Morning. I keep getting calls from feed, seed and fertiliser plants where two people still stack bags by hand all day. I'd like us to offer a bag palletizer, built to order for one customer at a time, about 30 a year. Filled bags come off their filling line lying flat, 950 mm above the floor. A forklift takes away square, stable pallet loads. It should do 500 bags an hour, two shifts a day.

The usual bag is 25 kg, 550 x 365 x 130 mm. Some orders will be for 50 kg bags up to 800 x 400 x 180. We'll settle their layer pattern per order, but the machine has to carry and turn them. Pallets are 1300 x 1100 x 150 and weigh about 35 kg. A finished load is up to 2,000 kg and 1.6 m high, both with the pallet. It should hold at least seven empty pallets, so the forklift driver only refills it about once an hour.

Plan on 16 x 6.5 m of floor, 4 m clear height and no more than 8 tonnes of machine. There's 380 V three-phase at 50 Hz, 15 kW, and air at 6 bar. These halls are dusty, and nothing the bags slide on may shed rust or paint onto them. Nobody may be able to reach in where the pallet is being loaded while it runs; use ISO 13855 for the distances. An operator must be able to get at a jammed bag anywhere without fetching a ladder. Our factory cost has to stay under 60,000 euros, or they'll carry on stacking by hand.

## Design

## What 500 bags an hour means

A bag arrives every 7.2 s. Seven 25 kg bags fill the pallet: three side by side, then two rows of two turned a quarter, 1,100 by about 1,280 mm. That is 175 kg every 50 s. Eleven layers make 1,925 kg, or 1,960 kg with the pallet, at 1,580 mm high. The worst lifted load is therefore the full 2,000 kg, and a pallet change should fit into one layer's 50 s.

## Bags up high, pallet on a lift

A robot would need to carry a 50 kg bag plus a gripper over a 1.6 m stack. I expect it to take too much of 60,000 euros, and it lays bags singly without squaring the layer. A low machine, whose layer deck climbs the stack, would send plates, pusher, guides and their drives up and down for every layer.

I raise the bags once, to 2,630 mm, and let the pallet sink as it fills. Only the pallet's roller bed and its motor ride on the lift. A pallet change takes at most 8.6 s down (the full 1,720 mm at 0.2 m/s), about 8.4 s out, 10 s for the empty to come in and 8.6 s up: about 36 s, plus starting and stopping.

## Getting up there in 16 m

The incline is 3,750 mm between drums at 28°. At 18° its run would grow from 3.3 to 5.4 m and the line would pass 16 m. Bags need a friction of tan 28° = 0.53, hence a rough-top belt, whose grip on dusty woven bags is to be tested. Two 50 kg bags need 981 N x (0.47 + 0.3 x 0.88) x 0.068 m = 49 N m; the drive gives 120. Five, which fill the belt nose to tail, need about 122, within its 240 peak.

## Flat bags, turned on the belt

A hinged upper belt presses each bag by its own weight. Two rubber buffers on screws set its least gap, and its low end can lift from a gap of 100 to about 245 mm.

Two paddles then grip the bag and turn it on the belt. For a 50 kg bag turned 90° in 0.7 s, inertia takes 3.33 kg m² x 12.8 rad/s² = 43 N m and belt friction, at 0.4, about 47. The servo gives 100 continuously and 230 at peak, which leaves room for the head's inertia. Open, the paddles hang 207 mm above the belt. At two shifts they close some 860,000 times a year, so their pivots run in replaceable bronze bushes. Hoses and cables hang in free loops, because the head only makes half a turn.

## Dropping a layer without skewing it

One plate would have to withdraw by the whole layer and would let one side fall first. Two plates part by 750 mm each. One hangs in the upper strands of two chains and the other in the lower, so a single motor moves them equally.

Each plate is 3.42 mm stainless 304 on three 40 mm box ribs. With 625 N on one rib over 1,612 mm, the moment is 126 N m and the stress 27 MPa. Dragging both plates from under 175 kg takes about 690 N at a friction of 0.4; the drive gives 2,500.

The pusher needs the same 690 N and has 2,000. Three full strokes out and back take 3 x 7.2 = 22 s of the 50. Belt, buffer plate and sliding plates lie at 2,630, 2,625 and 2,620 mm, so no edge catches a bag. Air-driven guides square the sides; the front stop and the pusher hold the rest to within about 20 mm.

## Lifting two tonnes level

Four 20B chains carry the corners. With a carriage estimated at 465 kg and two counterweights of 182 kg, the pull is (2,000 + 465 - 364) x 9.81 = 20.6 kN. The 5.5 kW brake gearmotor gives 24 kN. The counterweights together are lighter than the empty carriage, so the chains always pull one way.

The carriage hangs on strands 964 mm in front of its middle and 1,136 behind it, so the front lift shaft takes 11.1 kN from its drive chain and the rear one 9.5. The front chain sits 150 mm from its bearing and the rear one 90. At the front shaft's 16 mm pin hole the drive chain gives 10.2 kN x 120 mm = 1.22 kN m. The lift chains, 130 mm outside the bearings, add 5.6 kN x 130 mm = 0.73 kN m at 81° to it. Together that is 1.5 kN m, or about 130 MPa, reversing as the shaft turns and raised further by the hole. That shaft is 42CrMo4; the rear one sees about 0.9 kN m and stays C45.

The pallet stands on rollers of 133 x 4 tube. As it rolls off, at times only two carry it: half of 20 kN gives 2.58 kN m in a roller and 51 MPa. Moving the load at 5% rolling resistance takes 65 N m of the 115 available.

## Empty pallets

A stack stands in an open cage. A lifter raises it, four fingers hold the second pallet, and the lowest goes down onto three chains. Eight pallets reach 1,865 mm. Front and rear posts go up to 1,965; at 1,550 the front ones would leave the top two pallets free to slide off forward. The forklift sets new pallets in over the front posts, two at a time, because the deck's wiring hangs about 420 mm above them. The deck's gearmotor juts out about 310 mm further forward than these posts. The mast must stay in front of it, so the forks need slip-on extensions of 1,800 mm to reach under the whole pallet. All eight weigh 2.7 kN, and the 100 mm cylinder lifts 4.7 kN.

## Thirty a year: saw, laser and weld

No die or casting pays at this volume. Frames are mostly sawn S235 tube and channel with laser-cut plates, MAG welded and painted. Thin-walled tube also keeps the mass down. Shafts are ground or turned bar. Stainless goes where bags slide, are pushed or gripped: plates, squaring guides, paddles, push bar, belt guides and the grouping belt's sides. Where it meets painted frames, it is welded with 309L wire.

Welded frames move, so the shape allows for it. The top frame's M16 bolts sit in 24 mm holes under thick washers, which gives 4 mm each way. Track rollers are shimmed to the measured span, and each carriage corner has a jack screw.

To hold the cost, eleven of the fourteen gearmotors share one size of worm gearbox, and belt drums, pusher and plates all use 30 mm insert bearings. Cylinders, chains, drives and the cabinet's devices are catalogue items.

## Wiring, assembly and service

The cabinet stands under the grouping belt. Cables leave through its roof into trays, and an energy chain serves the carriage.

The tower goes up first, then the carriage is lowered in, which needs about 3.6 m and leaves little for slings under 4 m. Counterweights and grouping station follow, then the top frame with the deck hung beneath it, the chains, outfeed, bag line, incline, fences and magazine. The top frame ends 3.42 m up with its drive on, so under 4 m its hoisting has to be planned for each hall. For work below the raised carriage, four 30 mm pins go through the posts.

## Check against the brief

- **Rate, 500 an hour:** the times above allow it, but leave out the hourly stop for refilling; to be tested with real bags. Life over two shifts is also to be tested.
- **Infeed at 950 mm:** met; the belt's foot is at about 915.
- **Square, stable loads:** a 25 kg layer fits the pallet and is squared at the sides, but keeps about 20 mm of play from front to rear; how the stack stands after the drops is to be tested.
- **50 kg bags:** carrying and turning met, with 27 mm under the paddles. The guides close only to 1,100 mm, so a narrower layer isn't squared; such an order needs packers on the guides, sized to its layer pattern.
- **Load:** 2,000 kg met by the lift's drive, 24 kN for 20.6; the fatigue strength of both lift shafts at their pin holes has to be worked out before release. Height met, with 1,790 mm under the deck.
- **Empty pallets:** met, eight, which last 8 x 77 / 500 h = 74 min, if the forklift has fork extensions of 1,800 mm; each customer must be asked.
- **Space:** met as drawn, 14.2 x 5.8 m and 3.42 m high; whether the platforms and mesh fit in too has to be worked out.
- **Mass:** estimated at 6 to 7 t without the platforms, mesh and catches, which leaves them 1 to 2 t of the 8; to be weighed with them.
- **Supply:** the motors' ratings total 15.0 kW at their shafts, so all at full load would draw more than the 15 kW allowed. They never run so together, but the peak draw has to be worked out from the working cycle, then tested. Air at 6 bar, met: the stack lifter gives 4.7 kN for 2.7 kN of pallets.
- **Dust:** the motors are IP55, the turner's servo is IP65, and the cabinet is IP54 with a filter fan; to be tested. Nothing here is rated for explosive dust, and feed dust can explode: everything electrical must be ordered for the dust zone each customer states, at extra cost.
- **No rust or paint:** met. Like the deck, the push bar, the side guides of the incline and buffer belt, and the grouping belt's sides, over whose edge each row is pushed, are stainless 304; paint would rub off on the bags there. So is the rail above the buffer belt's guides, which stands 12 mm further in and meets the bags first.
- **Reaching in:** ISO 13855 asks 2,000 mm/s x 0.2 s = 400 mm. The exit curtain is 468 from the carriage, enough if the stop takes 0.2 s, which is to be tested. But its beams run only from about 745 to 2,295 mm, so an arm can still reach in over the top, just above the rollers or below them: missed there. A longer curtain must run from the rollers up to the deck, with a fixed plate below; how they clear the outfeed's beams and cables has to be worked out. The rear one is only 360 from the energy chain's arm, and an arm can reach over its top beam at about 1,845 mm: missed. Fixed mesh from floor to belt must replace it; how it closes round the posts and the cable trunking has to be worked out. The front and the magazine side have only rail fence and open cage: missed. Both need mesh to ISO 13857, with an interlocked gate for refilling; what its hourly stop costs in rate has to be worked out. The walkway ends 475 mm from the push bar's path, so an arm can reach pusher and deck from there: missed. Mesh must part it from both; how the bags pass through has to be worked out.
- **Jams:** a walkway puts the four level belts beside it 900 mm above the operator's feet. The incline is reached from the stair and, where its belt lies below about 1,840 mm, from the floor; whether a bag comes off by hand at that height is to be tested. The grouping belt and deck are not served: missed. They need railed platforms behind interlocked gates, whose place has to be worked out. The walkway's handrail stands 1,104 mm above its floor, with a toe board, because ISO 14122-3 asks for 1,100; at 665 an operator could topple over it. Between the two it has only upright posts 533 mm apart, and an operator could fall through: missed. A knee rail must close the gap; how it joins the posts has to be worked out. The stair has no handrails: missed. How they stand on it has to be worked out. Its treads are 310 mm apart, and ISO 14122-3 allows 250 on a step ladder: missed. It needs six treads at 247 mm instead of five.
- **Cost:** not costed, so under 60,000 euros isn't shown; the whole machine has to be priced before release. Shared gearboxes, stock sections and no tooling serve it.

The lift has no safety gear against a broken chain; switches on both drive chains only stop the motor. Two tonnes could fall on someone reaching in, so catches on the posts must hold the carriage if a lift or drive chain breaks; their size has to be worked out.

## Two tonnes within reach

The catches, mesh, longer exit curtain with its plate, platforms, knee rails, stair handrails, closer treads and dust-zone devices aren't in the model that follows. Its release waits for them, and all must be costed.

design.py (build123d, millimetres) builds the pieces and their assembly, and ends with product, the parts list, where each made piece names the folder of its shop programs. Part 1 of 7:

FILE: design.py
"""High-level bag palletizer: infeed line, grouping station, layer deck, pallet lift, magazine and outfeed.

X follows the pallets, Y runs to the rear, Z is up; the origin is on the floor in the middle of the tower.
"""

import math
import re
from collections import defaultdict, namedtuple
from functools import cache
from itertools import combinations

from build123d import *


X, Y, Z = Vector(1, 0, 0), Vector(0, 1, 0), Vector(0, 0, 1)
SIDES = (-1, 1)
CORNERS = [(i, j) for i in SIDES for j in SIDES]

# Stock plate
SKIN, SHEET, THIN, PLATE, PAD, SLAB = 2.28, 3.42, 4.76, 9.53, 15.88, 19.05
EDGE_BREAK = 0.25  # on cut edges that a hand meets

# Stock sections: w across, h high
Section = namedtuple("Section", "kind w h wall", defaults=(0, 0))
POST = Section("box", 150, 150, 5)
BASE_BEAM = Section("box", 150, 150, 4)
CASING = Section("box", 220, 220, 4)
GIRDER = Section("box", 100, 100, 5)
LEG = Section("box", 100, 100, 3)
STRINGER = Section("box", 100, 140, 3)
DEEP_BOX = Section("box", 50, 150, 3)
FLAT_BOX = Section("box", 100, 50, 3)
BOX_80, BOX_60, BOX_50, BOX_40 = (Section("box", size, size, wall) for size, wall in ((80, 4), (60, 3), (50, 3), (40, 3)))
DECK_BEAM = Section("channel", 180, 70, 8)
TRACK = Section("channel", 65, 30, 6)  # rail for combined rollers of 52.5
CARRIAGE_BEAM = Section("box", 75, 150, 4)
CARRIAGE_ARM = Section("box", 40, 100, 5)
WALK_BEAM = Section("box", 50, 120, 2.5)
INCLINE_BEAM = Section("box", 60, 140, 3)
FEED_RAIL = Section("box", 50, 80, 5)
MOTOR_BEAM, LIFTER_TIE, STOP_BLOCK = Section("box", 100, 80, 4), Section("box", 50, 100, 4), Section("rect", 60, 30)
OUTFEED_BEAM = Section("channel", 170, 60, 5)
OUTFEED_TIE = Section("box", 80, 50, 3)
ANGLE = Section("angle", 40, 40, 6)
TRAY, TRUNKING = Section("channel", 300, 50, 1.5), Section("channel", 180, 50, 2)
DRUM = Section("tube", 133, wall=4)
HOOP, RAIL, BALUSTER = (Section("tube", d, wall=2) for d in (38, 32, 28))
HOOP_RADIUS = 76
COPE_GAP = 0.1
BOSS = Section("round", 40)
TRANSFER_FIT = 0.02  # shafts are this much under the bores of bearings, hubs and hollow shafts

# Roller chains to ISO 606, and their sprockets
Chain = namedtuple("Chain", "pitch roller height width tooth")
CHAIN_12B, CHAIN_20B = Chain(19.05, 12.07, 16, 22, 11), Chain(31.75, 19.05, 26, 40, 18.5)
Wheel = namedtuple("Wheel", "chain teeth bore hub length pin reach")
WHEEL_13, WHEEL_17, WHEEL_23 = (Wheel(CHAIN_12B, teeth, 30, 58, 40, 8, reach) for teeth, reach in ((13, 25), (17, 20), (23, 20)))
LIFT_WHEEL, JOCKEY_WHEEL = (Wheel(CHAIN_20B, teeth, 60, 100, 60, 16, 30) for teeth in (17, 13))
TOOTH_TIP = 0.28  # above the pitch circle, in pitches
Lap = namedtuple("Lap", "x y wheel hand", defaults=(1,))  # a sprocket on a chain's counter-clockwise route; hand -1: an idler on the chain's back


def pitch_radius(wheel):
    return wheel.chain.pitch / 2 / math.sin(math.pi / wheel.teeth)


def pair(wheel, span):
    """The route round two like sprockets, from the origin along X."""
    return [Lap(0, 0, wheel), Lap(span, 0, wheel)]


def straights(route, offset=0):
    """From each sprocket to the next, the ends of a line that lies this far outside the pitch line."""
    for a, b in zip(route, route[1:] + route[:1]):
        start, end = Vector(a.x, a.y), Vector(b.x, b.y)
        r0, r1 = (lap.hand * pitch_radius(lap.wheel) + offset for lap in (a, b))
        out = (end - start).normalized().rotate(Axis.Z, -math.degrees(math.acos((r0 - r1) / (end - start).length)))
        yield start + out * r0, end + out * r1


def link_count(route):
    """An even number, so that a connecting link closes the chain."""
    runs = [end - start for start, end in straights(route)]
    headings = [math.atan2(run.Y, run.X) / math.tau for run in runs]
    lapped = sum(lap.wheel.teeth * (lap.hand * (headings[k] - headings[k - 1]) % 1) for k, lap in enumerate(route))
    return 2 * round((sum(run.length for run in runs) / route[0].wheel.chain.pitch + lapped) / 2)


def pin_seat(wheel):
    """From the middle of the teeth to the cross pin in the hub."""
    return wheel.length / 2


# Bought units, to their catalogue sizes
Pillow = namedtuple("Pillow", "bore height length holes width foot barrel ring slot grub")
UCP206, UCP212 = Pillow(30, 42.9, 165, 121, 48, 17, 80, 38, 17, 6), Pillow(60, 69.8, 241, 184, 70, 25, 136, 65, 20, 8)
PILLOW_RISE = UCP206.height + PAD
FLANGE_HOLES, FLANGE_THICK, FLANGE_DEPTH = 117, 13, 40
ROLLER_D, ROLLER_REACH = 52.5, 38  # combined roller; from its cheek to the back of its track
ROLLER_SHIM, ROLLER_PLAY, ROLLER_STUD = 2, 0.3, 17  # 0 to 4 of shims under each roller set this play to the track's web
BUFFER_D, BUFFER_H = 50, 50
STOP_REACH, STOP_SCREWS, STOP_BACK = ROLLER_REACH + PAD / 2, 16, BUFFER_H + STOP_BLOCK.w / 2
TAKE_UP, LONG_TAKE_UP = 12, 20  # each way: idlers, tail drums and the feed motor sit in slots, to set the tension
WORM_OFFSET, TORQUE_ARM, ARM_THICK, WORM_MID = 75, 200, 8, 68  # worm gearbox of size 75
TORQUE_BUSH_D, TORQUE_BUSH_L = 30, 14  # rubber, in the eye of the torque arm
HELICAL_HEIGHT, HELICAL_FEET = 115, [(i * 115, -45 - k * 110) for i in SIDES for k in (0, 1)]
BEVEL_HEIGHT, BEVEL_FEET = 212, [(x, i * 150) for x in (-60, 170) for i in SIDES]
KEY_W, KEY_H, KEY_DEPTH, KEY_LENGTH = 8, 7, 4, 70  # DIN 6885 A for shafts of 30
EYE_WIDTH, PIVOT_D, PIVOT_LENGTH, PIVOT_THREAD, CYLINDER_DEAD = 24, 16, 25, 18, 230  # ISO 15552 cylinder with eyes, on ISO 7379 shoulder screws
Guided = namedtuple("Guided", "bore stroke width thick body plate ears bolts")
SQUARING = Guided(63, 150, 170, 78, 205, 16, 110, [(i * 72, z) for i in SIDES for z in (140, 185)])
STACK_LIFTER = Guided(100, 200, 240, 116, 266, 25, 145, [(i * 105, z) for i in SIDES for z in (40, 220)])
GUIDED_GAP = 10
SWITCH_H, SWITCH_ASIDE = 6, 35  # magnetic end switches on the cylinders
LINK_REACH, LINK_HOLES = 24, 36  # 12B attachment link: chain to its face, between its screws
ANCHOR_REACH, ANCHOR_HOLES = 50, 64  # the same for 20B

# Working heights
PALLET_LEVEL, BAG_LEVEL = 650, 2630
PALLET_X, PALLET_Y, PALLET_H, PALLET_BOARD = 1100, 1300, 150, 22
BAG_L, BAG_W, BAG_H, SACKING_H = 550, 366, 130, 85

# Tower
TOWER_H, TOWER_X, TOWER_Y = 3100, 1045, 1250  # post centres
INNER_X, INNER_Y, OUTER_X, OUTER_Y = TOWER_X - POST.w / 2, TOWER_Y - POST.w / 2, TOWER_X + POST.w / 2, TOWER_Y + POST.w / 2
HEAD_Z = TOWER_H - POST.h
BASE_TOP = 180
CAP_SCREWS, REAR_CAP_SCREWS, CAP_HOLE, CAP_WASHER_D, CAP_WASHER_THICK = 35, 24, 24, 40, 6  # M16 in these holes leaves 4 each way for weld pull
FASCIA_BOTTOM, FASCIA_SCREWS = 2400, [k * 470 for k in range(-2, 3)]
FASCIA_HOLE = 7  # ISO 273 coarse for M6
GUARD_TOP, GUARD_SCREWS, GUARD_LAP = 2700, (260, 760, 2160, 2620), 25
CASING_X, CASING_Y, CASING_TOP = 890, INNER_Y - CASING.w / 2, 2660
SENSOR_POSTS, SENSOR_POST_H = (480, 545), 590

# Light curtains. With beams for 14 mm and a stop in 0.2 s, ISO 13855 asks for 400 to the carriage
CURTAIN_X, CURTAIN_Y, CURTAIN_Z, CURTAIN_H, COLUMN_TOP = 1580, 835, 720, 1600, 2360
REAR_CURTAIN_Y, REAR_CURTAIN_Z = 1740, 270
WING_ARM, WING_ARM_L, WING_ANGLE, WING_ARM_ZS = Section("box", 25, 25, 3), 525, 38, (210, 1270, 2330)
PANE_W, PANE_THICK, PANE_MIDDLE, PANE_SCREWS = 530, 4, 290, 200
MUTING_XS = [CURTAIN_X + side * reach for side in SIDES for reach in (100, 340)]  # two of the four see the load for as long as it is in the beams

# Lift
LIFT_TRAVEL = 1720
LIFT_CHAIN_X, LIFT_SHAFT_Y, LIFT_IDLER_Z = 1030, 1050, 293
LIFT_SHAFT_Z = HEAD_Z + SLAB + UCP212.height
LIFT_SHAFT_END = 1050
LIFT_MOTOR_X, LIFT_MOTOR_Y, MOTOR_BEAMS = 590, 343, (256, 556)
LIFT_DRIVE_CHAINS = {-1: 750, 1: 810}  # to the front and the rear shaft, close to their bearings
WEIGHT, WEIGHT_H, WEIGHT_TOP, SHOE, SHOE_THICK = 200, 580, 2630, 209, 10  # the pair is lighter than the empty carriage, so the chains stay taut one way
WEIGHT_IDLER_Z, WASHER_THICK = 2762, 3
WEIGHT_ARM_X = CASING_X - 2 * pitch_radius(WHEEL_23)
GUIDE_ROLLERS = (235, 605)
JOCKEYS, JOCKEY_TRAVEL, JOCKEY_SLACK = {-1: (140, 3344), 1: (700, 3053)}, 100, 8  # y and z with new chains; they press on the slack strands
CHAIN_SWITCHES = {-1: (140, 3104), 1: (770, 3257)}  # 10 from the loaded strands
ANCHOR_W, ANCHOR_RISE, ANCHOR_SETTING, JACK_INSET = 64, 72, 16, 14  # each corner of the carriage is levelled by a jack screw
ANCHOR_FOOT, ANCHOR_HEEL = 160, 40  # the foot spreads the moment of the chain's pull along the carriage's end
LOCK_PIN_D, LOCK_PIN_L, LOCK_PIN_HEAD, LOCK_HEIGHT = 30, 230, 30, 1690  # four pins through the posts bear the raised carriage for work under it
LOCK_PIN_ASIDE, PIN_RACK_Z = 49, 1100
ENERGY_Y, ENERGY_TOP, ENERGY_RADIUS, ENERGY_END, ENERGY_SCREWS = 1355, 2100, 125, 60, (-15, 15)  # energy chain to the carriage

# Carriage
ROLLER_PITCH, ROLLER_FACE, CARRIAGE_Y = 381, 1600, 840
ROLLER_XS = [k * ROLLER_PITCH for k in range(-2, 3)]
ROLLER_Z = PALLET_LEVEL - DRUM.w / 2
CARRIAGE_TOP = ROLLER_Z - PILLOW_RISE
CARRIAGE_BOTTOM = CARRIAGE_TOP - CARRIAGE_BEAM.h
CARRIAGE_GAP = 8  # from its ends to the chain guards and the magazine
CARRIAGE_X = OUTER_X - CARRIAGE_GAP - CARRIAGE_ARM.w
CARRIAGE_END = 1170
KEEL_Z, TRUSS_Z = 70, 230
ROLLER_CHAIN_Y, ROLLER_MOTOR_X = 900, ROLLER_PITCH / 2
SNUB_X, SNUB_Z, SNUB_SLOT_Z = 115, 428, 440  # two idlers lap the rollers' chain round the motor's sprocket
KEEPER_L = 1200  # over the three middle sprockets; it ends short of the switch under the deck
ROLLER_RIM, ROLLER_SPIGOT, JOURNAL_COLLAR = 12, 12, 20
TRANSFER_ROLLER_X = 1010  # three rollers at least lie under a pallet as it crosses
STANDOFF = CARRIAGE_BOTTOM - BASE_TOP - BUFFER_H
PALLET_GUIDE, PALLET_GUIDE_Y, PALLET_GUIDE_L, PALLET_GUIDE_ARMS = Section("box", 30, 30, 3), 680, 1700, 571
FLARE_ANGLE, FLARE_RADIUS, FLARE_L = 20, 90, 90

# Top frame and pusher
GIRDER_X, GIRDER_FRONT, GIRDER_Z = 900, -1260, HEAD_Z - GIRDER.h
HANGER_Y, HANGER_BOLTS = 800, 110
PUSHER_HOME, PUSHER_TRAVEL, PUSHER_Z, PUSHER_BLADE = 2840, 2160, 2890, 1380
PUSHER_CHAIN_X, PUSHER_SHAFT_Z, PUSHER_BEARING_X, PUSHER_MOTOR_X = 600, 2887, 690, 480
PUSHER_CHEEK, PUSHER_WHEELBASE = 300, 220
PUSHER_TRACK = (PUSHER_HOME - PUSHER_TRAVEL - PUSHER_CHEEK / 2, PUSHER_HOME + PUSHER_CHEEK / 2)
GUIDE_X, GUIDE_L, GUIDE_H, GUIDE_Z = PALLET_X / 2 + SQUARING.stroke, 1240, 180, 2716

# Layer deck
DECK_X, DECK_Y, DECK_BOTTOM = 2000, 860, 2440  # half length, half width between the webs
DECK_TOP, DECK_MID, DECK_OUTER = DECK_BOTTOM + DECK_BEAM.w, DECK_BOTTOM + DECK_BEAM.w / 2, DECK_Y + DECK_BEAM.h
DECK_BOLT_Y = DECK_Y + 40
DECK_SHAFT_X, DECK_SHAFT_Z = -(DECK_X - 60 - SLAB - UCP206.height), 2510
DECK_IDLER_X, DECK_TAIL_BOLTS = 1865, (1640, 1720, 1800, 1880)
PLATE_TRAVEL, PLATE_W, PLATE_RIBS = 750, 1500, (60, 375, 690)
PLATE_TRACK_Z, PLATE_ROLLERS, PLATE_LINK_X, CARRIER_END = 2585, (120, 620), 700, 740
CARRIER_Y = DECK_Y - ROLLER_REACH - PAD
PLATE_CHAIN_Y = CARRIER_Y - LINK_REACH
DECK_BEARING_Y = PLATE_CHAIN_Y + CHAIN_12B.tooth / 2 - WHEEL_17.length - UCP206.width / 2 - 1
COUPLING_L, DECK_STUB_END = 96, -1088
COUPLING_Y = -DECK_BEARING_Y + UCP206.width / 2 + 1 + COUPLING_L / 2
DRIP_RAIL, DRIP_SCREWS, DRIP_Z = Section("angle", 25, 25, 4), (-1600, -1400, -1200), 2520
RAILING_X, RAILING_W, RAILING_TOP, RAILING_MID, RAILING_BOLTS = 1605, 660, 3170, 2762, 375
LONG_BOSS, SHORT_BOSS, SPACER = 95, 20, 55

# Infeed line
LINE_Y, LEG_Y, STRINGER_TOP = 2330, 490, 2440
STAND_XS, LEG_PITCH, STRINGER_ENDS, TIE_ZS = (1200, 4530), 1550, (-100, 3150), (530, 1430)
BELT_W, BELT_THICK, DRUM_FACE, SIDE_Y = 900, 3, 872, 470
V_GUIDE_W, V_GUIDE_H, V_GUIDE_PLAY = 10, 6, 1.5  # a K10 strip inside each edge of a belt runs past the ends of drums and bed
DRUM_Z = BAG_LEVEL - BELT_THICK - DRUM.w / 2
BELT_PITCH, BELT_SPAN, FIRST_DRUM, SIDE_OVERHANG = 1665, 1500, -33, 80
BED_TIES = (200, 750, 1300)
TRAY_Z, TRAY_ENDS = 2370, (50, 2900)
MOTOR_SEAT_Y = LEG_Y + STRINGER.w / 2 + SHORT_BOSS
JOURNAL_END, DRIVE_END, DRIVE_KEY = 525, 690, 620  # from the middle of the belt
GANTRY_X, GANTRY_TOP, GANTRY_BOLTS = 475, 3185, (2480, 2590)
GANTRY_Y, GANTRY_L = SIDE_Y + PLATE + BOX_50.w / 2, 2 * GANTRY_X + BOX_50.w

# Grouping frame
GROUP_X, GROUP_FRONT, GROUP_REAR, GROUP_TIE_Z = 1040, 1520, 3450, 1450
GROUP_HEAD = -(GROUP_X - LEG.w / 2 - PILLOW_RISE)
GROUP_SPAN = STAND_XS[0] + FIRST_DRUM - (BELT_PITCH - BELT_SPAN) - GROUP_HEAD
GROUP_TIES = (200, 710, 1220, 1730)
PUSHER_SHAFT_Y = GROUP_REAR - GIRDER.w / 2 - PILLOW_RISE - TORQUE_ARM
BUFFER_PLATE_W, BUFFER_PLATE_SCREWS = 1460, (-650, 0, 650)
LEDGE_Y = LINE_Y - SIDE_Y - PLATE

# Turner
TURNER_X, TROUGH_Z, TROUGH_W = 3625, 3040, 500
PADDLE_Y, PADDLE_Z, PADDLE_L, PADDLE_SWING, PADDLE_STROKE = 205, 2900, 396, 85, 100  # open, they let a bag of 200 pass under them
PADDLE_GRIP = 95  # the stroke at which the paddles meet a 25 kg bag; at full stroke they are 40 closer than it is wide
PADDLE_LEVER = PADDLE_STROKE / 2 / math.sin(math.radians(PADDLE_SWING / 2))
PADDLE_CYLINDER = (PADDLE_Y - 1.5 * PADDLE_STROKE - CYLINDER_DEAD, PADDLE_LEVER * math.cos(math.radians(PADDLE_SWING / 2)))
TURNER_LEAD_Y = LINE_Y - 50  # hoses and cables meet the head here, which leaves their loops slack over its half turn
BUSH_D, BUSH_FLANGE, BUSH_PLAY = 22, 7, 0.5
CHEEK_X = PADDLE_L / 2 + BUSH_PLAY + BUSH_FLANGE
HUB_Z, HOUSING_BOTTOM, HOUSING_TOP, TURNER_MOTOR_Z = 2920, 2955, 3060, 3080
HOUSING_D, HOUSING_FLANGE, HOUSING_BOLTS = 92, 140, 42
TAPER_BORE, TAPER_D, TAPER_W = 35, 72, 18.25  # taper roller bearing 30207
TAPER_FIT = 0.02  # interference on spindle and in housing: m5 and N7
SEAL_BORE, SEAL_W, SEAL_ROOM, NIPPLE_Z = 45, 8, 10, 3010  # radial shaft seal DIN 3760

# Flattener
FLATTENER_X, FLATTENER_SPAN = 6800, 1300
FLATTENER_HEAD = STAND_XS[1] + FIRST_DRUM + BELT_PITCH
FLATTENER_ROLLERS = [273 + 182 * k for k in range(5)]
PRESS_HEAD, PRESS_GAP, PRESS_SLOPE, PRESS_PIVOT, PRESS_SIDE_Y, PRESS_SWING = 6210, 100, 6.5, 1000, 465, 8.4
PRESS_SPAN, PRESS_SIDE_L = 880, 1250  # the longest bag tips off the incline before it meets the upper belt, all of which can lift
PRESS_PLAY = 1  # on each side, between the welded frame and its pivot bush
REST_Z, REST_BOLTS, PRESS_STOP = 2760, (2700, 2730), 67
GAP_SCREW_L, GAP_SCREW_HEAD, GAP_SCREW_PAD = 150, 6, 20  # the frame comes down on their rubber after each bag

# Incline
INCLINE_HEAD, INCLINE_RISE, INCLINE_SPAN, INCLINE_SLOPE = 7700, 45, 3750, 28
INCLINE_BOSS = 80
INCLINE_INSET = 150  # on each side, against the other belts
INCLINE_SHAFT_D, INCLINE_SHOULDER_GAP = 40, 5  # the drums' shafts between their journals, and from their shoulders to the sides
INCLINE_LEG_X, INCLINE_LEG_TOP, INCLINE_PROP_X, INCLINE_PROP_TOP = 8530, 2180, 11140, 950
INCLINE_BASE_Z, INCLINE_START, INCLINE_END = 255, INCLINE_LEG_X - LEG.w / 2, INCLINE_PROP_X + BOX_50.w / 2
GUSSET_L, GUSSET_TOP, TAIL_GUARD_ZS = 520, 580, (580, 900)

# Walkway and stair
WALK_FRONT, WALK_TOP, WALK_ENDS = 1200, 1725, (-35, 3260)
WALK_REAR = LINE_Y - LEG_Y - LEG.w / 2
HANDRAIL_W, HANDRAIL_TOP, HANDRAIL_BAYS, HANDRAIL_FOOT = 3200, 2815, 6, 1640  # its top is 1104 above the floor
TOE_BOARD_H = 110
BRACE_RUN, BRACE_LEAN = 480, 36
STAIR_SLOPE, TREADS, TREAD_RISE, FIRST_TREAD, TREAD_DEPTH = 48, 5, 310, 180, 130
STAIR_STRINGER = Section("box", 100, 40, 2.5)

# Fences
FENCE_W, FENCE_H, FENCE_RAILS, FENCE_BAYS, FENCE_FOOT, STRUT_RUN = 2220, 1345, (280, 1115), 8, 430, 170
FENCE_ANCHORS, STRUT_SADDLE = 70, 5
FENCES = [(-15, -1595, 0), (-130, 3780, 0), (-1565, 2000, 90)]  # x, y, turn

# Pallet magazine
MAGAZINE_X, MAGAZINE_LEGS, MAGAZINE_LEG_Y, LEVELLING = -2010, 640, 700, 55
MAGAZINE_W = 2 * MAGAZINE_LEG_Y + LEG.w
FEED_YS, LIFTER_Y, FEED_RAIL_ENDS = (-560, 0, 560), 280, (-920, 745)
FEED_HEAD, FEED_TAIL, FEED_BEARING_Y, FEED_SHAFT_END = 805, -995, 420, 578
FEED_Z = PALLET_LEVEL - CHAIN_12B.height / 2 - pitch_radius(WHEEL_13)
STRIP_THICK, STRIP_SCREWS = 8, [80 + 250 * k for k in range(7)]  # close enough to keep the acetal flat when it is warm
FEED_TOP = PALLET_LEVEL - CHAIN_12B.height - STRIP_THICK
BED_Z, LOW_TIE_TOP = FEED_TOP - FEED_RAIL.h, 130
FEED_MOTOR_X, FEED_DRIVE_Y = 616, -150
CAGE_X, CAGE_Y, CAGE_BOTTOM, CAGE_TOP, CAGE_TIE_Z = 770, 770, 690, 1965, 1550
OUTRIGGER_Z = 590
PAWL_Y, PAWL_Z, PAWL_X, PAWL_TIP = CAGE_Y - PILLOW_RISE, 815, 250, (-100, 128)
STACK_Z = PAWL_Z + PAWL_TIP[1] - PALLET_H + PALLET_BOARD  # underside of the stack as it hangs on the fingers
PAWL_STROKE, PAWL_DROP = 160, 375
FUNNEL_X, FUNNEL_Y, FUNNEL_ZS = 400, 660, (850, 885, 970, 1300)  # four fins bring the stack within 10 of the middle
FEED_GUIDE_Z, FOOT_LUG = 670, 75
LIFTER_POST_X, LIFTER_BASE, LIFTER_RISE, STUB_Y = 165, 20, 9, 200
LIFTER_MIDDLE = 65  # the stroke at which the fingers enter the second pallet; at full stroke the stack is 28 above them
TABLE_Z = LIFTER_BASE + STACK_LIFTER.body + GUIDED_GAP + STACK_LIFTER.plate

# Outfeed
OUTFEED_ENDS, OUTFEED_Y, OUTFEED_BOTTOM, OUTFEED_LEGS, OUTFEED_LEG_Y = (1160, 3620), 735, 470, (1420, 3270), 755
OUTFEED_XS = [1245 + 190.5 * k for k in range(13)]
OUTFEED_D, OUTFEED_CHAIN_Y = 89, -712
OUTFEED_SNUB, OUTFEED_SNUB_SLOT = (3380, 500), 3395
END_STOP_Y, END_STOP_Z = 590, 685
OUTFEED_Z = PALLET_LEVEL - OUTFEED_D / 2
COUNTER_X, COUNTER_Z, COUNTER_END, OUTFEED_MOTOR_Y = OUTFEED_LEGS[1] + BOX_80.w / 2 + PILLOW_RISE, 251, 785, 60
COVER_H, COVER_SCREWS, COVER_SCREW_Z = 183, (1340, 2100, 2860, 3580), 530
PALLET_AT = 2530

# Cabinet
CABINET_BACK, CABINET_Y, CABINET_W, CABINET_D, CABINET_H, PLINTH, CABINET_WALL = 985, 2600, 800, 340, 2130, 100, 2
DOOR_THICK, DOOR_SWING, HINGE_D, HINGE_YS = 22, 110, 12, (400, 1830)
SCREEN_W, SCREEN_H, SCREEN_Y, BUTTON_D = 260, 190, 1760, 22.3
BUTTONS, STOP_BUTTON = [(k * 90, 1550) for k in (-1, 0, 1)] + [(-90, 1430)], (70, 1430)
ROOF_SLOT = (110, 390, 4, 190)  # across and from the back
BOARD_W, BOARD_YS, BOARD_SEAT = 720, (200, 2020), 20  # mounting plate
BOARD_HOLE, BOARD_WASHER_THICK = 12, 4  # M8 in these holes leaves 2 each way for the enclosure's welded bosses
BOARD_BOLTS = [(side * (BOARD_W / 2 - 20), y) for side in SIDES for y in (BOARD_YS[0] + 20, BOARD_YS[1] - 20)]
DIN_RAIL_L, DIN_RAIL_YS, DIN_RAIL_SCREWS = 620, (1900, 1765, 1550, 1360), 298  # EN 60715, 35 x 7.5
ISOLATOR_SPOT = (-245, DIN_RAIL_YS[2])
Case = namedtuple("Case", "w h deep")
INVERTER, LIFT_INVERTER, RESISTOR = Case(72, 160, 140), Case(130, 250, 170), Case(120, 200, 70)
INVERTER_SPOTS = [((k - 3) * 88, y) for y, count in ((1130, 7), (850, 6)) for k in range(count)]
LIFT_INVERTER_SPOT, RESISTOR_SPOT = (150, 500), (-100, 500)
FAN, FAN_YS, FAN_Z = 180, (350, 1800), 220  # filter fan and outlet in the far side

# Sensors, cable ways and air
SENSOR_THICK, SENSOR_SETTING, TAB_W, TAB_REACH, LONG_TAB_REACH = 21, 8, 30, 100, 220
STOP_BOX, STOP_BOX_H, STOP_BOX_SCREWS, STOP_LEAD = 70, 55, (0, 100), Vector(0, 8, 14)
FLOOR_STOP_Z, GANTRY_STOP_Z, INCLINE_STOP_Z = 1150, 2680, 820
TRUNK_X, TRUNK_Z, RISER_ZS = 900, 2320, (90, 2780)
AIR_PANEL_X, AIR_PANEL_Z, VALVES, VALVE_PITCH = 1110, 850, 6, 26
MAINS_CABLE, HYBRID_CABLE, MOTOR_CABLE, SENSOR_CABLE, WIRE, CONDUIT, HOSE = 20, 15, 11, 5, 4, 26, 8
FEEDER = 6  # H07V-K 10 mm2, from the isolator to the breakers and for the main earth leads
JUNCTION_X, PLUG_D = 2150, 110
TOWER_EARTH, CARRIAGE_EARTH, PRESS_EARTH, DOOR_EARTH = (80, 150), (145, 150), (PRESS_PIVOT + 160, 40), (-250, 1190)

# Materials and finishes
S235, S355, C45, STAINLESS = "mild steel S235", "structural steel S355", "steel C45", "stainless steel 304"
ALLOY = "alloy steel 42CrMo4"  # quenched and tempered as sold, about 30 HRC
WHITE, GREY, YELLOW, LEMON, BLACK = "#f1efeb paint", "#c9c9c3 paint", "#f3b000 paint", "#e5c100 paint", "#1c1c1a paint"
SILVER, DARK, BLUE, BRIGHT, ZINC = "#c8cacf paint", "#3a3c3c paint", "#1f5078 paint", "steel", "zinc steel"
CLEARANCE = {4: 4.5, 5: 5.5, 6: 6.6, 8: 9, 10: 11, 12: 13.5, 16: 17.5, 20: 22}
BLIND = 2.5  # depth of a blind hole, in thread diameters
KEY_HOLE = {10: 18, 12: 20}
PITCH = {4: 0.7, 5: 0.8, 6: 1, 8: 1.25, 10: 1.5, 12: 1.75, 16: 2, 20: 2.5, 22: 1.5, 35: 1.5}

PIECES = {}


def title(make):
    return re.sub(r"\bm(?=\d)", "M", make.__name__[5:].replace("_", " ").capitalize())


def made(material, finish, **more):
    """Enters a piece that the shop makes in the parts list."""
    def enter(make):
        PIECES[title(make)] = {"folder": make.__name__[5:], "material": material, "finish": finish, **more}
        return cache(make)
    return enter


def bought(name, finish=ZINC, material="steel", **more):
    """Enters a bought piece in the parts list."""
    def enter(make):
        PIECES[title(make)] = {"bought": name, "material": material, "finish": finish, **more}
        return cache(make)
    return enter


def thread(d, start, end, male=False):
    return {"male": male, "d": d, "pitch": PITCH[d], "from": list(start), "to": list(end)}


def sin(degrees):
    return math.sin(math.radians(degrees))


def cos(degrees):
    return math.cos(math.radians(degrees))


def tan(degrees):
    return math.tan(math.radians(degrees))


def at(x, y, z, z_dir=Z, x_dir=None):
    """A place whose own z points along z_dir; its own y points up unless x_dir says otherwise."""
    if x_dir is None:
        x_dir = X if abs(z_dir.Z) > 0.999 else Z.cross(z_dir)
    return Location(Plane((x, y, z), x_dir, z_dir))


# ---------------------------------------------------------------- features and families of pieces

Bore = namedtuple("Bore", "x y d kind face turn reach", defaults=("plain", "+Z", 0, 0))  # in a bar: x across its face, y along it
FACES = {"+X": X, "-X": -X, "+Y": Y, "-Y": -Y, "+Z": Z, "-Z": -Z}


def tapped(size, spots, face="+Z"):
    return [Bore(x, y, size, "tapped", face) for x, y in spots]


def clear(size, spots, face="+Z", kind="plain"):
    return [Bore(x, y, CLEARANCE[size], kind, face) for x, y in spots]


def slotted(size, spots, reach, turn=0):
    return [Bore(x, y, CLEARANCE[size], "slot", turn=turn, reach=reach) for x, y in spots]


def idler_slot(x, y, turn=0):
    return slotted(16, [(x, y)], TAKE_UP, turn)


def cap_screw_holes(size, face, spots):
    """Screw holes in one wall of a tube, with holes for head and key in the wall across."""
    across = {"+": "-", "-": "+"}[face[0]] + face[1]
    return clear(size, spots, face) + [Bore(x, y, KEY_HOLE[size], "plain", across) for x, y in spots]


def block(x0, x1, y0, y1, z0, z1, mode=Mode.ADD):
    with Locations(((x0 + x1) / 2, (y0 + y1) / 2, (z0 + z1) / 2)):
        Box(abs(x1 - x0), abs(y1 - y0), abs(z1 - z0), mode=mode)


def barrel(d, start, end, axis=Z, through=(0, 0, 0), mode=Mode.ADD):
    """A cylinder from start to end, measured along axis from the point through."""
    with Locations(at(*(Vector(through) + axis * ((start + end) / 2)), axis)):
        Cylinder(d / 2, abs(end - start), mode=mode)


def bore(d, start, end, axis=Z, through=(0, 0, 0)):
    barrel(d, start, end, axis, through, Mode.SUBTRACT)


def section_sketch(s):
    with BuildSketch() as sketch:
        if s.kind in ("round", "tube"):
            Circle(s.w / 2)
            if s.wall:
                Circle(s.w / 2 - s.wall, mode=Mode.SUBTRACT)
        elif s.kind == "rect":
            Rectangle(s.w, s.h)
        elif s.kind == "box":
            RectangleRounded(s.w, s.h, 2 * s.wall)
            RectangleRounded(s.w - 2 * s.wall, s.h - 2 * s.wall, s.wall, mode=Mode.SUBTRACT)
        elif s.kind == "channel":
            Rectangle(s.w, s.h, align=(Align.CENTER, Align.MIN))
            with Locations((0, s.wall)):
                Rectangle(s.w - 2 * s.wall, s.h, align=(Align.CENTER, Align.MIN), mode=Mode.SUBTRACT)
        else:
            Rectangle(s.w, s.h, align=Align.MIN)
            with Locations((s.wall, s.wall)):
                Rectangle(s.w, s.h, align=Align.MIN, mode=Mode.SUBTRACT)
    return sketch.sketch


def drilled(s, length, hole):
    """Mouth, outward direction and depth of a hole in a bar: through the near wall, right through, or blind in deep metal."""
    out, box = FACES[hole.face], section_sketch(s).bounding_box()
    edge = box.max if hole.face[0] == "+" else box.min
    if out.Z:
        mouth, metal = Vector(hole.x, hole.y, length if out.Z > 0 else 0), length
    else:
        mouth = Vector(edge.X, hole.x, hole.y) if out.X else Vector(hole.x, edge.Y, hole.y)
        metal = s.wall if s.wall and hole.kind != "through" else abs(box.size.dot(out))
    return mouth, out, BLIND * hole.d if hole.kind == "tapped" and metal >= (BLIND + 1) * hole.d else metal


def keyseat(d, middle):
    """Cuts a DIN 6885 keyseat into the +Y side of a shaft along Z."""
    with BuildSketch(Plane((0, d / 2 - KEY_DEPTH, middle), Z, Y)) as seat:
        SlotOverall(KEY_LENGTH, KEY_W)
    extrude(seat.sketch, KEY_H, mode=Mode.SUBTRACT)


def bar(s, length, holes=(), mitres=(0, 0), copes=(None, None), saddles=(), edge_break=0):
    """A sawn length along Z. A coped end is measured to the axis of the tube that it meets, which lies along Y."""
    trim = [math.sqrt((mate.w / 2) ** 2 - (s.w / 2 - s.wall) ** 2) + 1 if mate else 0 for mate in copes]
    ends = (round(trim[0]), length - round(trim[1]))
    holes = [(hole, *drilled(s, length, hole)) for hole in holes] + list(saddles)
    with BuildPart() as piece:
        extrude(Pos(0, 0, -s.w) * section_sketch(s), length + 2 * s.w)
        for end, mitre, keep in zip(ends, mitres, (Keep.TOP, Keep.BOTTOM)):
            split(bisect_by=Plane((0, 0, end), z_dir=(-tan(mitre), 0, 1)), keep=keep)
        if edge_break:
            chamfer(piece.faces().filter_by(Axis.Z).edges(), edge_break)
        for end, mate in zip((COPE_GAP, length - COPE_GAP), copes):
            if mate:
                bore(mate.w, -s.w, s.w, Y, (0, 0, end))
        for hole, mouth, out, depth in holes:
            bore(hole.d, -depth, 0, out, mouth)
            if hole.kind == "sunk":
                countersink(hole.d, at(*mouth, out))
            elif hole.kind == "access":
                countersink(hole.d, at(*mouth, out), hole.d + 2 * EDGE_BREAK)
    piece.part.stock = dict(section=s, length=length, ends=ends, holes=holes, mitres=mitres, copes=copes)
    return piece.part


SUNK_HEAD = 11.2  # ISO 10642 M5


def countersink(d, mouth, rim=SUNK_HEAD):
    with Locations(mouth):
        Cone(d / 2, rim / 2, (rim - d) / 2, align=(Align.CENTER, Align.CENTER, Align.MAX), mode=Mode.SUBTRACT)


def shaft(d, start, end, pins=(), pin=8, key=None, lead_in=0.4):
    """A ground shaft along Z, with cross holes along Y and a keyseat."""
    with BuildPart() as piece:
        barrel(d - TRANSFER_FIT, start, end)
        chamfer(piece.edges().filter_by(GeomType.CIRCLE), lead_in)
        for z in pins:
            bore(pin, -d, d, Y, (0, 0, z))
        if key is not None:
            keyseat(d, key)
    piece.part.stock = dict(d=d - TRANSFER_FIT, ends=(start, end), lead_in=lead_in, pins=pins, pin=pin, key=key)
    return piece.part


def turned(steps, bores=(), pins=(), key=None, lead_in=1, holes=(), nipples=()):
    """A turned piece along Z from 0: steps and bores are (diameter, z at which it ends)."""
    def contour(rows, way):
        points, z = [], 0
        for d, end in rows:
            points += [(d / 2, z), (d / 2, end)]
            z = end
        (r0, _), (r1, _) = points[0], points[-1]
        return [(r0 - way * lead_in, 0), (r0, lead_in), *points[1:-1], (r1, z - lead_in), (r1 - way * lead_in, z)]

    length, outside = steps[-1][1], contour(steps, 1)
    inside = contour(bores, -1) if bores else [(0, 0), (0, length)]
    with BuildPart() as piece:
        with BuildSketch(Plane.XZ):
            Polygon(*outside, *inside[::-1], align=None)
        revolve(axis=Axis.Z)
        for z in pins:
            bore(WHEEL_17.pin, -50, 50, Y, (0, 0, z))
        if key is not None:
            keyseat(30, key)
        for hole in holes:
            bore(hole.d, 0, length, Z, (hole.x, hole.y, 0))
        for z in nipples:
            bore(6, 0, 50, -Y, (0, 0, z))
    piece.part.stock = dict(outside=outside, inside=inside if bores else [], pins=pins, pin=WHEEL_17.pin, key=key, holes=holes, nipples=nipples)
    return piece.part


def oblong(x0, x1, y0, y1):
    return [(x0, y0), (x1, y0), (x1, y1), (x0, y1)]


def centred(w, h):
    return oblong(-w / 2, w / 2, -h / 2, h / 2)


def plate(thickness, outline, holes=(), corner=0, edge_break=0):
    """A flat piece on the XY plane; its outline runs counter-clockwise."""
    with BuildPart() as piece:
        with BuildSketch() as blank:
            Polygon(*outline, align=None)
            if corner:
                fillet(blank.vertices(), corner)
            for hole in holes:
                with Locations((hole.x, hole.y)):
                    if hole.kind == "slot":
                        SlotCenterToCenter(2 * hole.reach, hole.d, hole.turn, mode=Mode.SUBTRACT)
                    else:
                        Circle(hole.d / 2, mode=Mode.SUBTRACT)
        extrude(amount=thickness)
        if edge_break:
            chamfer([edge for face in piece.faces().filter_by(Axis.Z) for edge in face.outer_wire().edges()], edge_break)
        for hole in holes:
            if hole.kind == "sunk":
                countersink(hole.d, Pos(hole.x, hole.y, thickness))
    piece.part.stock = dict(thickness=thickness, holes=holes, blank=blank.sketch, edge_break=edge_break)
    return piece.part


def folded(thickness, length, flat, flanges, holes=(), edge_break=0):
    """A sheet along Y with a flat of that width on the XY plane; flanges are (side, angle, straight length), folded up."""
    radius = round(1.4 * thickness)
    with BuildPart() as piece:
        block(-flat / 2, flat / 2, -length / 2, length / 2, 0, thickness)
        for side, angle, leg in flanges:
            edge = Plane((side * flat / 2, 0, thickness / 2), Y, X * side) * Face.make_rect(length, thickness)
            knuckle = Axis((side * flat / 2, 0, thickness + radius), Y * -side)
            revolve(edge, knuckle, angle)
            extrude(edge.rotate(knuckle, angle), leg)
        if edge_break:
            ends, tips = piece.faces().filter_by(Axis.Y), piece.faces().filter_by(lambda face: math.isclose(face.area, length * thickness))
            chamfer(ends.edges() + tips.edges().filter_by(Axis.Y), edge_break)
        for hole in holes:
            bore(hole.d, 0, thickness, Z, (hole.x, hole.y, 0))
    piece.part.stock = dict(thickness=thickness, length=length, flat=flat, flanges=flanges, holes=holes, radius=radius, edge_break=edge_break)
    return piece.part


def folded_channel(thickness, length, width, depth, holes=(), edge_break=0):
    knuckle = round(1.4 * thickness) + thickness
    return folded(thickness, length, width - 2 * knuckle, [(side, 90, depth - knuckle) for side in SIDES], holes, edge_break)


def hoop(width, height):
    """A tube bent to an upturned U in the XZ plane; sizes are to its centre line."""
    with BuildPart() as piece:
        with BuildLine(Plane.XZ) as path:
            FilletPolyline((-width / 2, 0), (-width / 2, height), (width / 2, height), (width / 2, 0), radius=HOOP_RADIUS)
        sweep(Pos(-width / 2, 0, 0) * section_sketch(HOOP), path.line)
    piece.part.stock = dict(width=width, height=height)
    return piece.part


def toothed_disc(wheel, middle=0):
    radius, chain = pitch_radius(wheel), wheel.chain
    with BuildSketch(Plane.XY.offset(middle)) as teeth:
        Circle(radius + TOOTH_TIP * chain.pitch)
        with PolarLocations(radius + chain.pitch / 4, wheel.teeth):
            SlotCenterToCenter(chain.pitch / 2, chain.roller, mode=Mode.SUBTRACT)
    extrude(teeth.sketch, chain.tooth / 2, both=True)


def sprocket(wheel, key=None):
    """Teeth about z = 0, hub toward +Z; cross-drilled, or with a keyway (width, height above the bore) and a set screw hole."""
    with BuildPart() as piece:
        toothed_disc(wheel)
        barrel(wheel.hub, 0, wheel.length - wheel.chain.tooth / 2)
        bore(wheel.bore, -wheel.length, wheel.length)
        if key:
            block(-key[0] / 2, key[0] / 2, 0, wheel.bore / 2 + key[1], -wheel.length, wheel.length, Mode.SUBTRACT)
            bore(8, 0, wheel.hub, Y, (0, 0, pin_seat(wheel)))
        else:
            bore(wheel.pin, -wheel.hub, wheel.hub, Y, (0, 0, pin_seat(wheel)))
    return piece.part


def idler_wheel(wheel):
    with BuildPart() as piece:
        toothed_disc(wheel)
        barrel(wheel.hub, -12, 12)
        bore(34.06, -12, 12)
    return piece.part


def idler_axle(wheel):
    """The inner ring and stub of an idler; it bears on its bracket at z = reach."""
    with BuildPart() as piece:
        barrel(34, -13, 13)
        barrel(42, -15, -12.05)
        barrel(42, 12.05, wheel.reach)
        bore(16, wheel.reach - 28, wheel.reach)
    return piece.part


def loop(span, outer, inner, width, middle=0):
    with BuildSketch(Plane.XY.offset(middle)) as band:
        with Locations((span / 2, 0)):
            SlotCenterToCenter(span, 2 * outer)
            SlotCenterToCenter(span, 2 * inner, mode=Mode.SUBTRACT)
    extrude(band.sketch, width / 2, both=True)


def route_sketch(route, offset):
    lines = list(straights(route, offset))
    with BuildSketch() as inside:
        with BuildLine():
            for (start, end), (following, _) in zip(lines, lines[1:] + lines[:1]):
                Line(start, end)
                TangentArc(end, following, tangent=end - start)
        make_face()
    return inside.sketch


def chain_loop(route):
    # A roller chain, closed in place by its connecting link; drawn as a taut band grooved for the teeth
    chain = route[0].wheel.chain
    tip, groove = TOOTH_TIP * chain.pitch + 0.1, chain.tooth / 2 + 0.2
    with BuildPart() as piece:
        extrude(route_sketch(route, chain.height / 2), chain.width / 2, both=True)
        extrude(route_sketch(route, -chain.height / 2), chain.width / 2, both=True, mode=Mode.SUBTRACT)
        extrude(route_sketch(route, tip), groove, both=True, mode=Mode.SUBTRACT)
        for lap in route:
            if lap.hand < 0:
                bore(2 * (pitch_radius(lap.wheel) + tip), -groove, groove, Z, (lap.x, lap.y, 0))
    return piece.part


def belt_loop(span, inset=0):
    # The two guide strips are drawn with square flanks
    with BuildPart() as piece:
        loop(span, DRUM.w / 2 + BELT_THICK, DRUM.w / 2, BELT_W - 2 * inset)
        for side in SIDES:
            loop(span, DRUM.w / 2, DRUM.w / 2 - V_GUIDE_H, V_GUIDE_W, side * ((DRUM_FACE + V_GUIDE_W) / 2 + V_GUIDE_PLAY - inset))
    return piece.part


def chain_anchor(chain, reach, holes, size):
    """An attachment link in a strand along X, with two tapped holes in its face at z = reach."""
    with BuildPart() as piece:
        half = holes / 2 + 1.5 * size
        block(-half, half, -chain.height / 2 - 5, chain.height / 2 + 5, -chain.width / 2 - 4, reach)
        block(-half, half, -chain.height / 2 - 0.1, chain.height / 2 + 0.1, -chain.width / 2 - 0.1, chain.width / 2 + 0.1, Mode.SUBTRACT)
        for side in SIDES:
            bore(size, 0, reach, Z, (side * holes / 2, 0, 0))
    return piece.part


def insert_seat(d, middle=0):
    bore(1.4 * d + 0.06, middle - d, middle + d)
    bore(1.7 * d + 0.06, middle - d / 4 - 0.05, middle + d / 4 + 0.05)


def grub_seat(size):
    return at(0, 0.7 * size.bore, 0.4 * size.ring, Y)


def grub_thread(size):
    return [thread(size.grub, grub_seat(size).position, (0, size.bore / 2, grub_seat(size).position.Z))]


def insert_ring(size):
    """The wide inner ring of an insert bearing, tapped for its set screw."""
    with BuildPart() as piece:
        barrel(1.4 * size.bore, -size.ring / 2, size.ring / 2)
        barrel(1.7 * size.bore, -size.bore / 4, size.bore / 4)
        bore(size.bore, -size.ring, size.ring)
        bore(size.grub, -size.bore / 2, 0, Y, grub_seat(size).position)
    return piece.part


def pillow_housing(size):
    """Shaft along Z, foot toward -Y."""
    with BuildPart() as piece:
        block(-size.length / 2, size.length / 2, -size.height, size.foot - size.height, -size.width / 2, size.width / 2)
        block(-0.45 * size.barrel, 0.45 * size.barrel, -size.height, 0, -0.25 * size.ring, 0.25 * size.ring)
        barrel(size.barrel, -0.3 * size.ring, 0.3 * size.ring)
        barrel(8, 0, size.barrel / 2 + 8, Y)
        insert_seat(size.bore)
        for side in SIDES:
            bore(size.slot, -size.height, 0, Y, (side * size.holes / 2, 0, 0))
    return piece.part


def flange_housing(take_up=False):
    """Seat on z = 0, screws along X; a take-up has its frame and two jack screws toward -X."""
    with BuildPart() as piece:
        with BuildSketch() as flange:
            if take_up:
                Polygon(*oblong(-110, 74, -42, 42), align=None)
            else:
                Polygon((-74, -12), (0, -44), (74, -12), (74, 12), (0, 44), (-74, 12), align=None)
            fillet(flange.vertices(), 10)
        extrude(amount=FLANGE_THICK)
        barrel(76, 0, 32)
        if take_up:
            block(-110, -95, -40, 40, 0, 36)
            for side in SIDES:
                barrel(12, -125, -20, X, (0, side * 24, 23))
                barrel(18, -133, -125, X, (0, side * 24, 23))
        insert_seat(30, FLANGE_DEPTH / 2)
        for side in SIDES:
            bore(11.5, 0, FLANGE_THICK, Z, (side * FLANGE_HOLES / 2, 0, 0))
    return piece.part


def motor_body(d, length, seat):
    """A finned motor along the z of seat, with its fan cowl and a terminal box on the y side."""
    with BuildSketch(Plane(seat).offset(30)) as fins:
        Circle(d / 2 - 12)
        with PolarLocations(d / 2 - 9, 16):
            Rectangle(14, 5)
    extrude(fins.sketch, length - 100)
    with BuildSketch(Plane(seat * Rot(90, 0, 0))) as shell:
        Polygon((0, 0), (d / 2 + 10, 0), (d / 2 + 10, 14), (d / 2 - 14, 22), (d / 2 - 14, length - 80), (d / 2, length - 80),
                (d / 2, length - 18), (d / 2 - 18, length), (0, length), align=None)
    revolve(shell.sketch, Axis(seat.position, Plane(seat).z_dir))
    with Locations(seat * Pos(0, d / 2 + 10, 90)):
        Box(90, 60, 90)


def motor_gland(d, seat):
    """Where the cable enters the terminal box, and from which way."""
    return seat * at(0, d / 2 + 22, 135)


Worm = namedtuple("Worm", "d length hand")
SMALL_WORM, MEDIUM_WORM, INCLINE_WORM, BRAKE_WORM, SERVO_WORM = Worm(140, 220, 1), Worm(156, 245, 1), Worm(156, 310, 1), Worm(176, 315, -1), Worm(120, 210, 1)


def worm_seat(size):
    return at(size.hand * 113, -WORM_OFFSET, WORM_MID, X * size.hand, Z * -size.hand)


def worm_case(size):
    """Hollow shaft along Z, torque arm on z = 0 toward +Y, motor along X."""
    with BuildPart() as piece:
        with BuildSketch(Plane.XY.offset(WORM_MID)):
            with Locations((0, -17)):
                RectangleRounded(172, 206, 14)
        extrude(amount=52, both=True)
        barrel(140, ARM_THICK, WORM_MID)
        face = Plane.XY.offset(WORM_MID + 52)
        with BuildSketch(face):
            RectangleRounded(130, 130, 26, rotation=45)
        extrude(amount=5)
        with BuildSketch(face) as pockets:
            with PolarLocations(0, 4):
                Polygon((78, 26), (78, 78), (26, 78), align=None)
            fillet(pockets.vertices(), 6)
        extrude(amount=-10, mode=Mode.SUBTRACT)
        with Locations(face.offset(5)), PolarLocations(62, 4):
            Hole(4, 14)
        with BuildSketch(Plane.XY.offset(TORQUE_BUSH_L / 2)) as arm:
            Polygon((-65, -40), (65, -40), (22, TORQUE_ARM + 24), (-22, TORQUE_ARM + 24), align=None)
            fillet(arm.vertices(), 15)
        extrude(amount=ARM_THICK / 2, both=True)
        barrel(84, -size.hand * 92, size.hand * 113, X, (0, -WORM_OFFSET, WORM_MID))
        motor_body(size.d, size.length, worm_seat(size))
        bore(76.06, 0, 2 * WORM_MID)
        bore(120.1, WORM_MID - 15.05, WORM_MID + 15.05)
        bore(TORQUE_BUSH_D, 0, TORQUE_BUSH_L, Z, (0, TORQUE_ARM, 0))
    return piece.part


def worm_output():
    """The worm wheel's hollow shaft, 30 H8 with a DIN 6885 keyway."""
    with BuildPart() as piece:
        barrel(76, ARM_THICK, WORM_MID + 60)
        barrel(120, WORM_MID - 15, WORM_MID + 15)
        bore(30, 0, 2 * WORM_MID)
        block(-KEY_W / 2, KEY_W / 2, 0, 18.3, 0, 2 * WORM_MID, Mode.SUBTRACT)
    return piece.part


def keyed_output(d, start, end, key):
    """A gearbox's solid output shaft with its key (width, height above the shaft); start is the face of the case."""
    with BuildPart() as piece:
        barrel(d - TRANSFER_FIT, start - 60, end)
        barrel(d + 20, start - 50, start - 20)
        block(-key[0] / 2, key[0] / 2, 0, d / 2 + key[1], start + 10, end - 3)
    return piece.part


def output_seat(d, start):
    bore(d + 0.04, start - 61, start)
    bore(d + 20.06, start - 50.05, start - 19.95)


def end_switches(seat, stroke):
    """A cylinder's two magnetic switches along the x of seat, and between them the socket of their lead."""
    standing = (Align.CENTER, Align.CENTER, Align.MAX)
    with Locations(seat):
        with GridLocations(stroke / 2 - 10, 0, 3, 1):
            Box(20, 8, SWITCH_H + 1, align=standing)
        with Locations((0, 0, -SWITCH_H / 2)):
            Box(stroke - 20, 3, SWITCH_H / 2 + 1, align=standing)


def barrel_switches(stroke):
    return at(-29 - SWITCH_H, 0, 90 + stroke / 2, -X, Z)


def guided_switches(size):
    return at(SWITCH_ASIDE, size.thick + SWITCH_H, 25 + size.stroke / 2, Y, Z)


def cylinder_barrel(stroke):
    """Rear eye at the origin about X, rod toward +Z."""
    front = stroke + 145
    with BuildPart() as piece:
        barrel(36, -EYE_WIDTH / 2, EYE_WIDTH / 2, X)
        block(-EYE_WIDTH / 2, EYE_WIDTH / 2, -14, 14, 0, 40)
        block(-32, 32, -32, 32, 40, 70)
        barrel(58, 70, front - 30)
        block(-32, 32, -32, 32, front - 30, front)
        end_switches(barrel_switches(stroke), stroke)
        bore(50, 75, 105 + stroke)
        bore(20.06, 100, front)
        bore(PIVOT_D + 0.05, -20, 20, X)
    return piece.part


def cylinder_rod(stroke):
    """Piston, rod and eye as they lie in the barrel when drawn in."""
    eye = stroke + CYLINDER_DEAD
    with BuildPart() as piece:
        barrel(49.94, 75, 105)
        barrel(20, 105, eye - 12)
        barrel(36, -EYE_WIDTH / 2, EYE_WIDTH / 2, X, (0, 0, eye))
        bore(PIVOT_D + 0.05, -20, 20, X, (0, 0, eye))
    return piece.part

def guided_body(size):
    """Stroke along +Z, seat on y = 0."""
    middle = size.thick / 2
    with BuildPart() as piece:
        block(-size.width / 2, size.width / 2, 0, size.thick, 0, size.body)
        chamfer(piece.edges().filter_by(Axis.Z), 3)
        end_switches(guided_switches(size), size.stroke)
        bore(size.bore, 12, 37 + size.stroke, Z, (0, middle, 0))
        for k in (-1, 0, 1):
            bore(20.06, 12, size.body, Z, (k * (size.bore / 2 + 17), middle, 0))
        for x, z in size.bolts:
            bore(CLEARANCE[10], 0, size.thick, Y, (x, 0, z))
            bore(18, 57, size.thick, Y, (x, 0, z))
    return piece.part


def guided_slide(size):
    middle, back = size.thick / 2, size.body + GUIDED_GAP
    with BuildPart() as piece:
        block(-size.ears - 18, size.ears + 18, 4, size.thick - 4, back, back + size.plate)
        for k in (-1, 0, 1):
            barrel(20, 14, back, Z, (k * (size.bore / 2 + 17), middle, 0))
        barrel(size.bore - 0.06, 12, 37, Z, (0, middle, 0))
        for side in SIDES:
            bore(CLEARANCE[12], back, back + size.plate, Z, (side * size.ears, middle, 0))
    return piece.part


HEXAGON = {6: (10, 4, 5.2), 8: (13, 5.3, 6.8), 10: (16, 6.4, 8.4), 12: (18, 7.5, 10.8), 16: (24, 10, 14.8), 20: (30, 12.5, 18)}  # across flats, head, nut


def hexagon(across, start, end, mode=Mode.ADD):
    with BuildSketch(Plane.XY.offset(start)) as flats:
        RegularPolygon(across / 2, 6, major_radius=False)
    extrude(flats.sketch, end - start, mode=mode)


def hex_bolt(d, length):
    with BuildPart() as piece:
        hexagon(HEXAGON[d][0], 0, HEXAGON[d][1])
        barrel(d, -length, 0)
    return piece.part


def hex_nut(d, nylon_insert=False):
    across, _, height = HEXAGON[d]
    with BuildPart() as piece:
        hexagon(across, 0, height)
        if nylon_insert:
            with Locations((0, 0, height)):
                Cone(0.47 * across, 0.4 * across, 0.3 * d, align=(Align.CENTER, Align.CENTER, Align.MIN))
        bore(d, 0, 2 * d)
    return piece.part


def socket_screw(d, length, head_d, head_h, key):
    with BuildPart() as piece:
        barrel(head_d, 0, head_h)
        barrel(d, -length, 0)
        hexagon(key, 0.45 * head_h, head_h, Mode.SUBTRACT)
    return piece.part


def spring_pin(d, length):
    with BuildPart() as piece:
        barrel(d, -length / 2, length / 2)
        bore(0.6 * d, -length / 2, length / 2)
    return piece.part


# ---------------------------------------------------------------- pieces that all stations share

def bearing_pad(thickness):
    return plate(thickness, centred(170, 50), tapped(12, [(side * UCP206.holes / 2, 0) for side in SIDES]), 3)


@made(S235, WHITE)
def make_bearing_pad():
    return bearing_pad(PAD)


@made(S235, WHITE)
def make_thick_bearing_pad():
    return bearing_pad(SLAB)


@made(S235, WHITE)
def make_torque_lug():
    return plate(PAD, oblong(0, PILLOW_RISE + 25, -25, 25), tapped(12, [(PILLOW_RISE, 0)]))


@made(S235, WHITE)
def make_pusher_idler_lug():
    return plate(PAD, oblong(0, 95, -40, 40), idler_slot(HEAD_Z - PUSHER_SHAFT_Z, 0, 90))


@made(S235, WHITE)
def make_deck_idler_lug():
    reach = DECK_X - DEEP_BOX.w - DECK_IDLER_X
    return plate(PAD, oblong(0, reach + 40, -32, 32), idler_slot(reach, 0))


@made(S235, WHITE)
def make_stop_block():  # holds a buffer square to the end of a slide
    return bar(STOP_BLOCK, 64, tapped(12, [(side * STOP_SCREWS, 0) for side in SIDES], "-Z") + tapped(12, [(0, STOP_REACH)], "+X"))


@made(S235, WHITE)
def make_standoff():
    return bar(BOSS, STANDOFF, tapped(12, [(0, 0)]))


@made(S235, WHITE)
def make_long_boss():
    return bar(BOSS, LONG_BOSS, tapped(12, [(0, 0)]))


@made(S235, WHITE)
def make_short_boss():
    return bar(BOSS, SHORT_BOSS, tapped(12, [(0, 0)]))


@made(S235, WHITE)
def make_spacer():
    return bar(Section("round", 16), SPACER, tapped(6, [(0, 0)]))


@made(S235, GREY)
def make_leg_foot():
    return plate(PLATE, centred(120, 190), clear(12, [(0, side * 74) for side in SIDES]), 5)


# ---------------------------------------------------------------- tower

@made(S235, WHITE)
def make_tower_foot():
    return plate(SLAB, centred(250, 250), [Bore(i * 98, j * 98, 20) for i, j in CORNERS], 8, edge_break=EDGE_BREAK)


def lock_hole(x, top, face):
    """For a lock pin that bears at this height."""
    return Bore(x, top - LOCK_PIN_D / 2, LOCK_PIN_D + 1, "through", face)


def tower_post(lock_holes):
    return bar(POST, HEAD_Z - 2 * SLAB, tapped(5, [(POST.w / 2 - GUARD_LAP, z - SLAB) for z in GUARD_SCREWS], "-X") + lock_holes)


@made(S235, WHITE)
def make_tower_post():  # its lock pin reaches under the carriage's end
    return tower_post([lock_hole(-LOCK_PIN_ASIDE, CARRIAGE_TOP - CARRIAGE_ARM.h + LOCK_HEIGHT - SLAB, "+Y")])


CHEEK_W, CHEEK_END = 124, 35


@made(S235, WHITE)
def make_rear_tower_post():  # its lock pin reaches under the guide cheek; one hole for either hand
    return tower_post([lock_hole(side * LOCK_PIN_ASIDE, GUIDE_ROLLERS[0] - CHEEK_END + LOCK_HEIGHT - SLAB, "-X") for side in SIDES])


@made(C45, ZINC)
def make_lock_pin():
    return turned([(40, LOCK_PIN_HEAD), (LOCK_PIN_D, LOCK_PIN_HEAD + LOCK_PIN_L)], lead_in=2)


RACK_SPOTS = [(i * 28, 58 + j * 26) for i, j in CORNERS]


@made(S235, WHITE)
def make_pin_rack():
    return plate(PLATE, oblong(-55, 55, 0, 110), [Bore(x, y, LOCK_PIN_D + 1) for x, y in RACK_SPOTS], 3)


@made(S235, WHITE)
def make_post_cap():
    return plate(SLAB, centred(POST.w, POST.h), tapped(16, [(i * CAP_SCREWS, j * CAP_SCREWS) for i, j in CORNERS]), 10)


@made(S235, WHITE)
def make_base_beam():
    return bar(BASE_BEAM, 2 * INNER_X)


@made(S235, WHITE)
def make_base_side_beam():
    return bar(BASE_BEAM, 2 * INNER_Y)


def weight_casing():  # a lock pin through it bears the weight while its chain is off; the shoes come out at the two open ends
    return bar(CASING, CASING_TOP - BASE_TOP, [lock_hole(LOCK_PIN_ASIDE, WEIGHT_TOP - WEIGHT_H - 2 * SHOE_THICK - BASE_TOP, "+X")])


@made(S235, YELLOW)
def make_weight_casing():
    return weight_casing()


@made(S235, "#8c8a80 paint", folder="weight_casing")
def make_rear_weight_casing():
    return weight_casing()


@made(S235, YELLOW)
def make_lift_chain_guard():
    return plate(SKIN, oblong(-GUARD_LAP, GUARD_LAP + CASING.w, 0, GUARD_TOP - BASE_TOP), clear(5, [(0, z - BASE_TOP) for z in GUARD_SCREWS]), 4, edge_break=EDGE_BREAK)


@made(S355, BLACK)
def make_lift_track():
    return bar(TRACK, FASCIA_BOTTOM - BASE_TOP)


@made(S235, WHITE)
def make_lift_idler_bracket():
    rise = LIFT_IDLER_Z - BASE_TOP
    return plate(PAD, [(-80, 0), (80, 0), (35, rise + 40), (-35, rise + 40)], idler_slot(0, rise, 90))


@made(S235, WHITE)
def make_fascia_rail():
    return bar(ANGLE, 2 * INNER_X, tapped(6, [(22, INNER_X + x) for x in FASCIA_SCREWS], "-X"))


@made(S235, WHITE)
def make_fascia():
    height = HEAD_Z - FASCIA_BOTTOM
    return plate(SKIN, oblong(6 - INNER_X, INNER_X - 6, 0, height - 6), [Bore(x, y, FASCIA_HOLE) for x in FASCIA_SCREWS for y in (22, height - 22)], 3, edge_break=EDGE_BREAK)


@made(S235, WHITE)
def make_sensor_post():
    return bar(BOX_40, SENSOR_POST_H)


@made(S235, DARK)
def make_counterweight():
    return bar(Section("rect", WEIGHT, WEIGHT), WEIGHT_H, tapped(16, [(0, 0)]) + tapped(16, [(0, 0)], "-Z"))


@made("acetal (POM)", "white plastic")
def make_weight_shoe():
    return plate(SHOE_THICK, centred(SHOE, SHOE), clear(16, [(0, 0)]), 8)


@made(S235, GREY)
def make_curtain_column():
    return bar(BOX_50, COLUMN_TOP - PLATE)


@made(S235, GREY)
def make_wing_arm():
    return bar(WING_ARM, WING_ARM_L, tapped(5, [(0, PANE_MIDDLE + side * PANE_SCREWS) for side in SIDES], "+X"), mitres=(WING_ANGLE, 0))
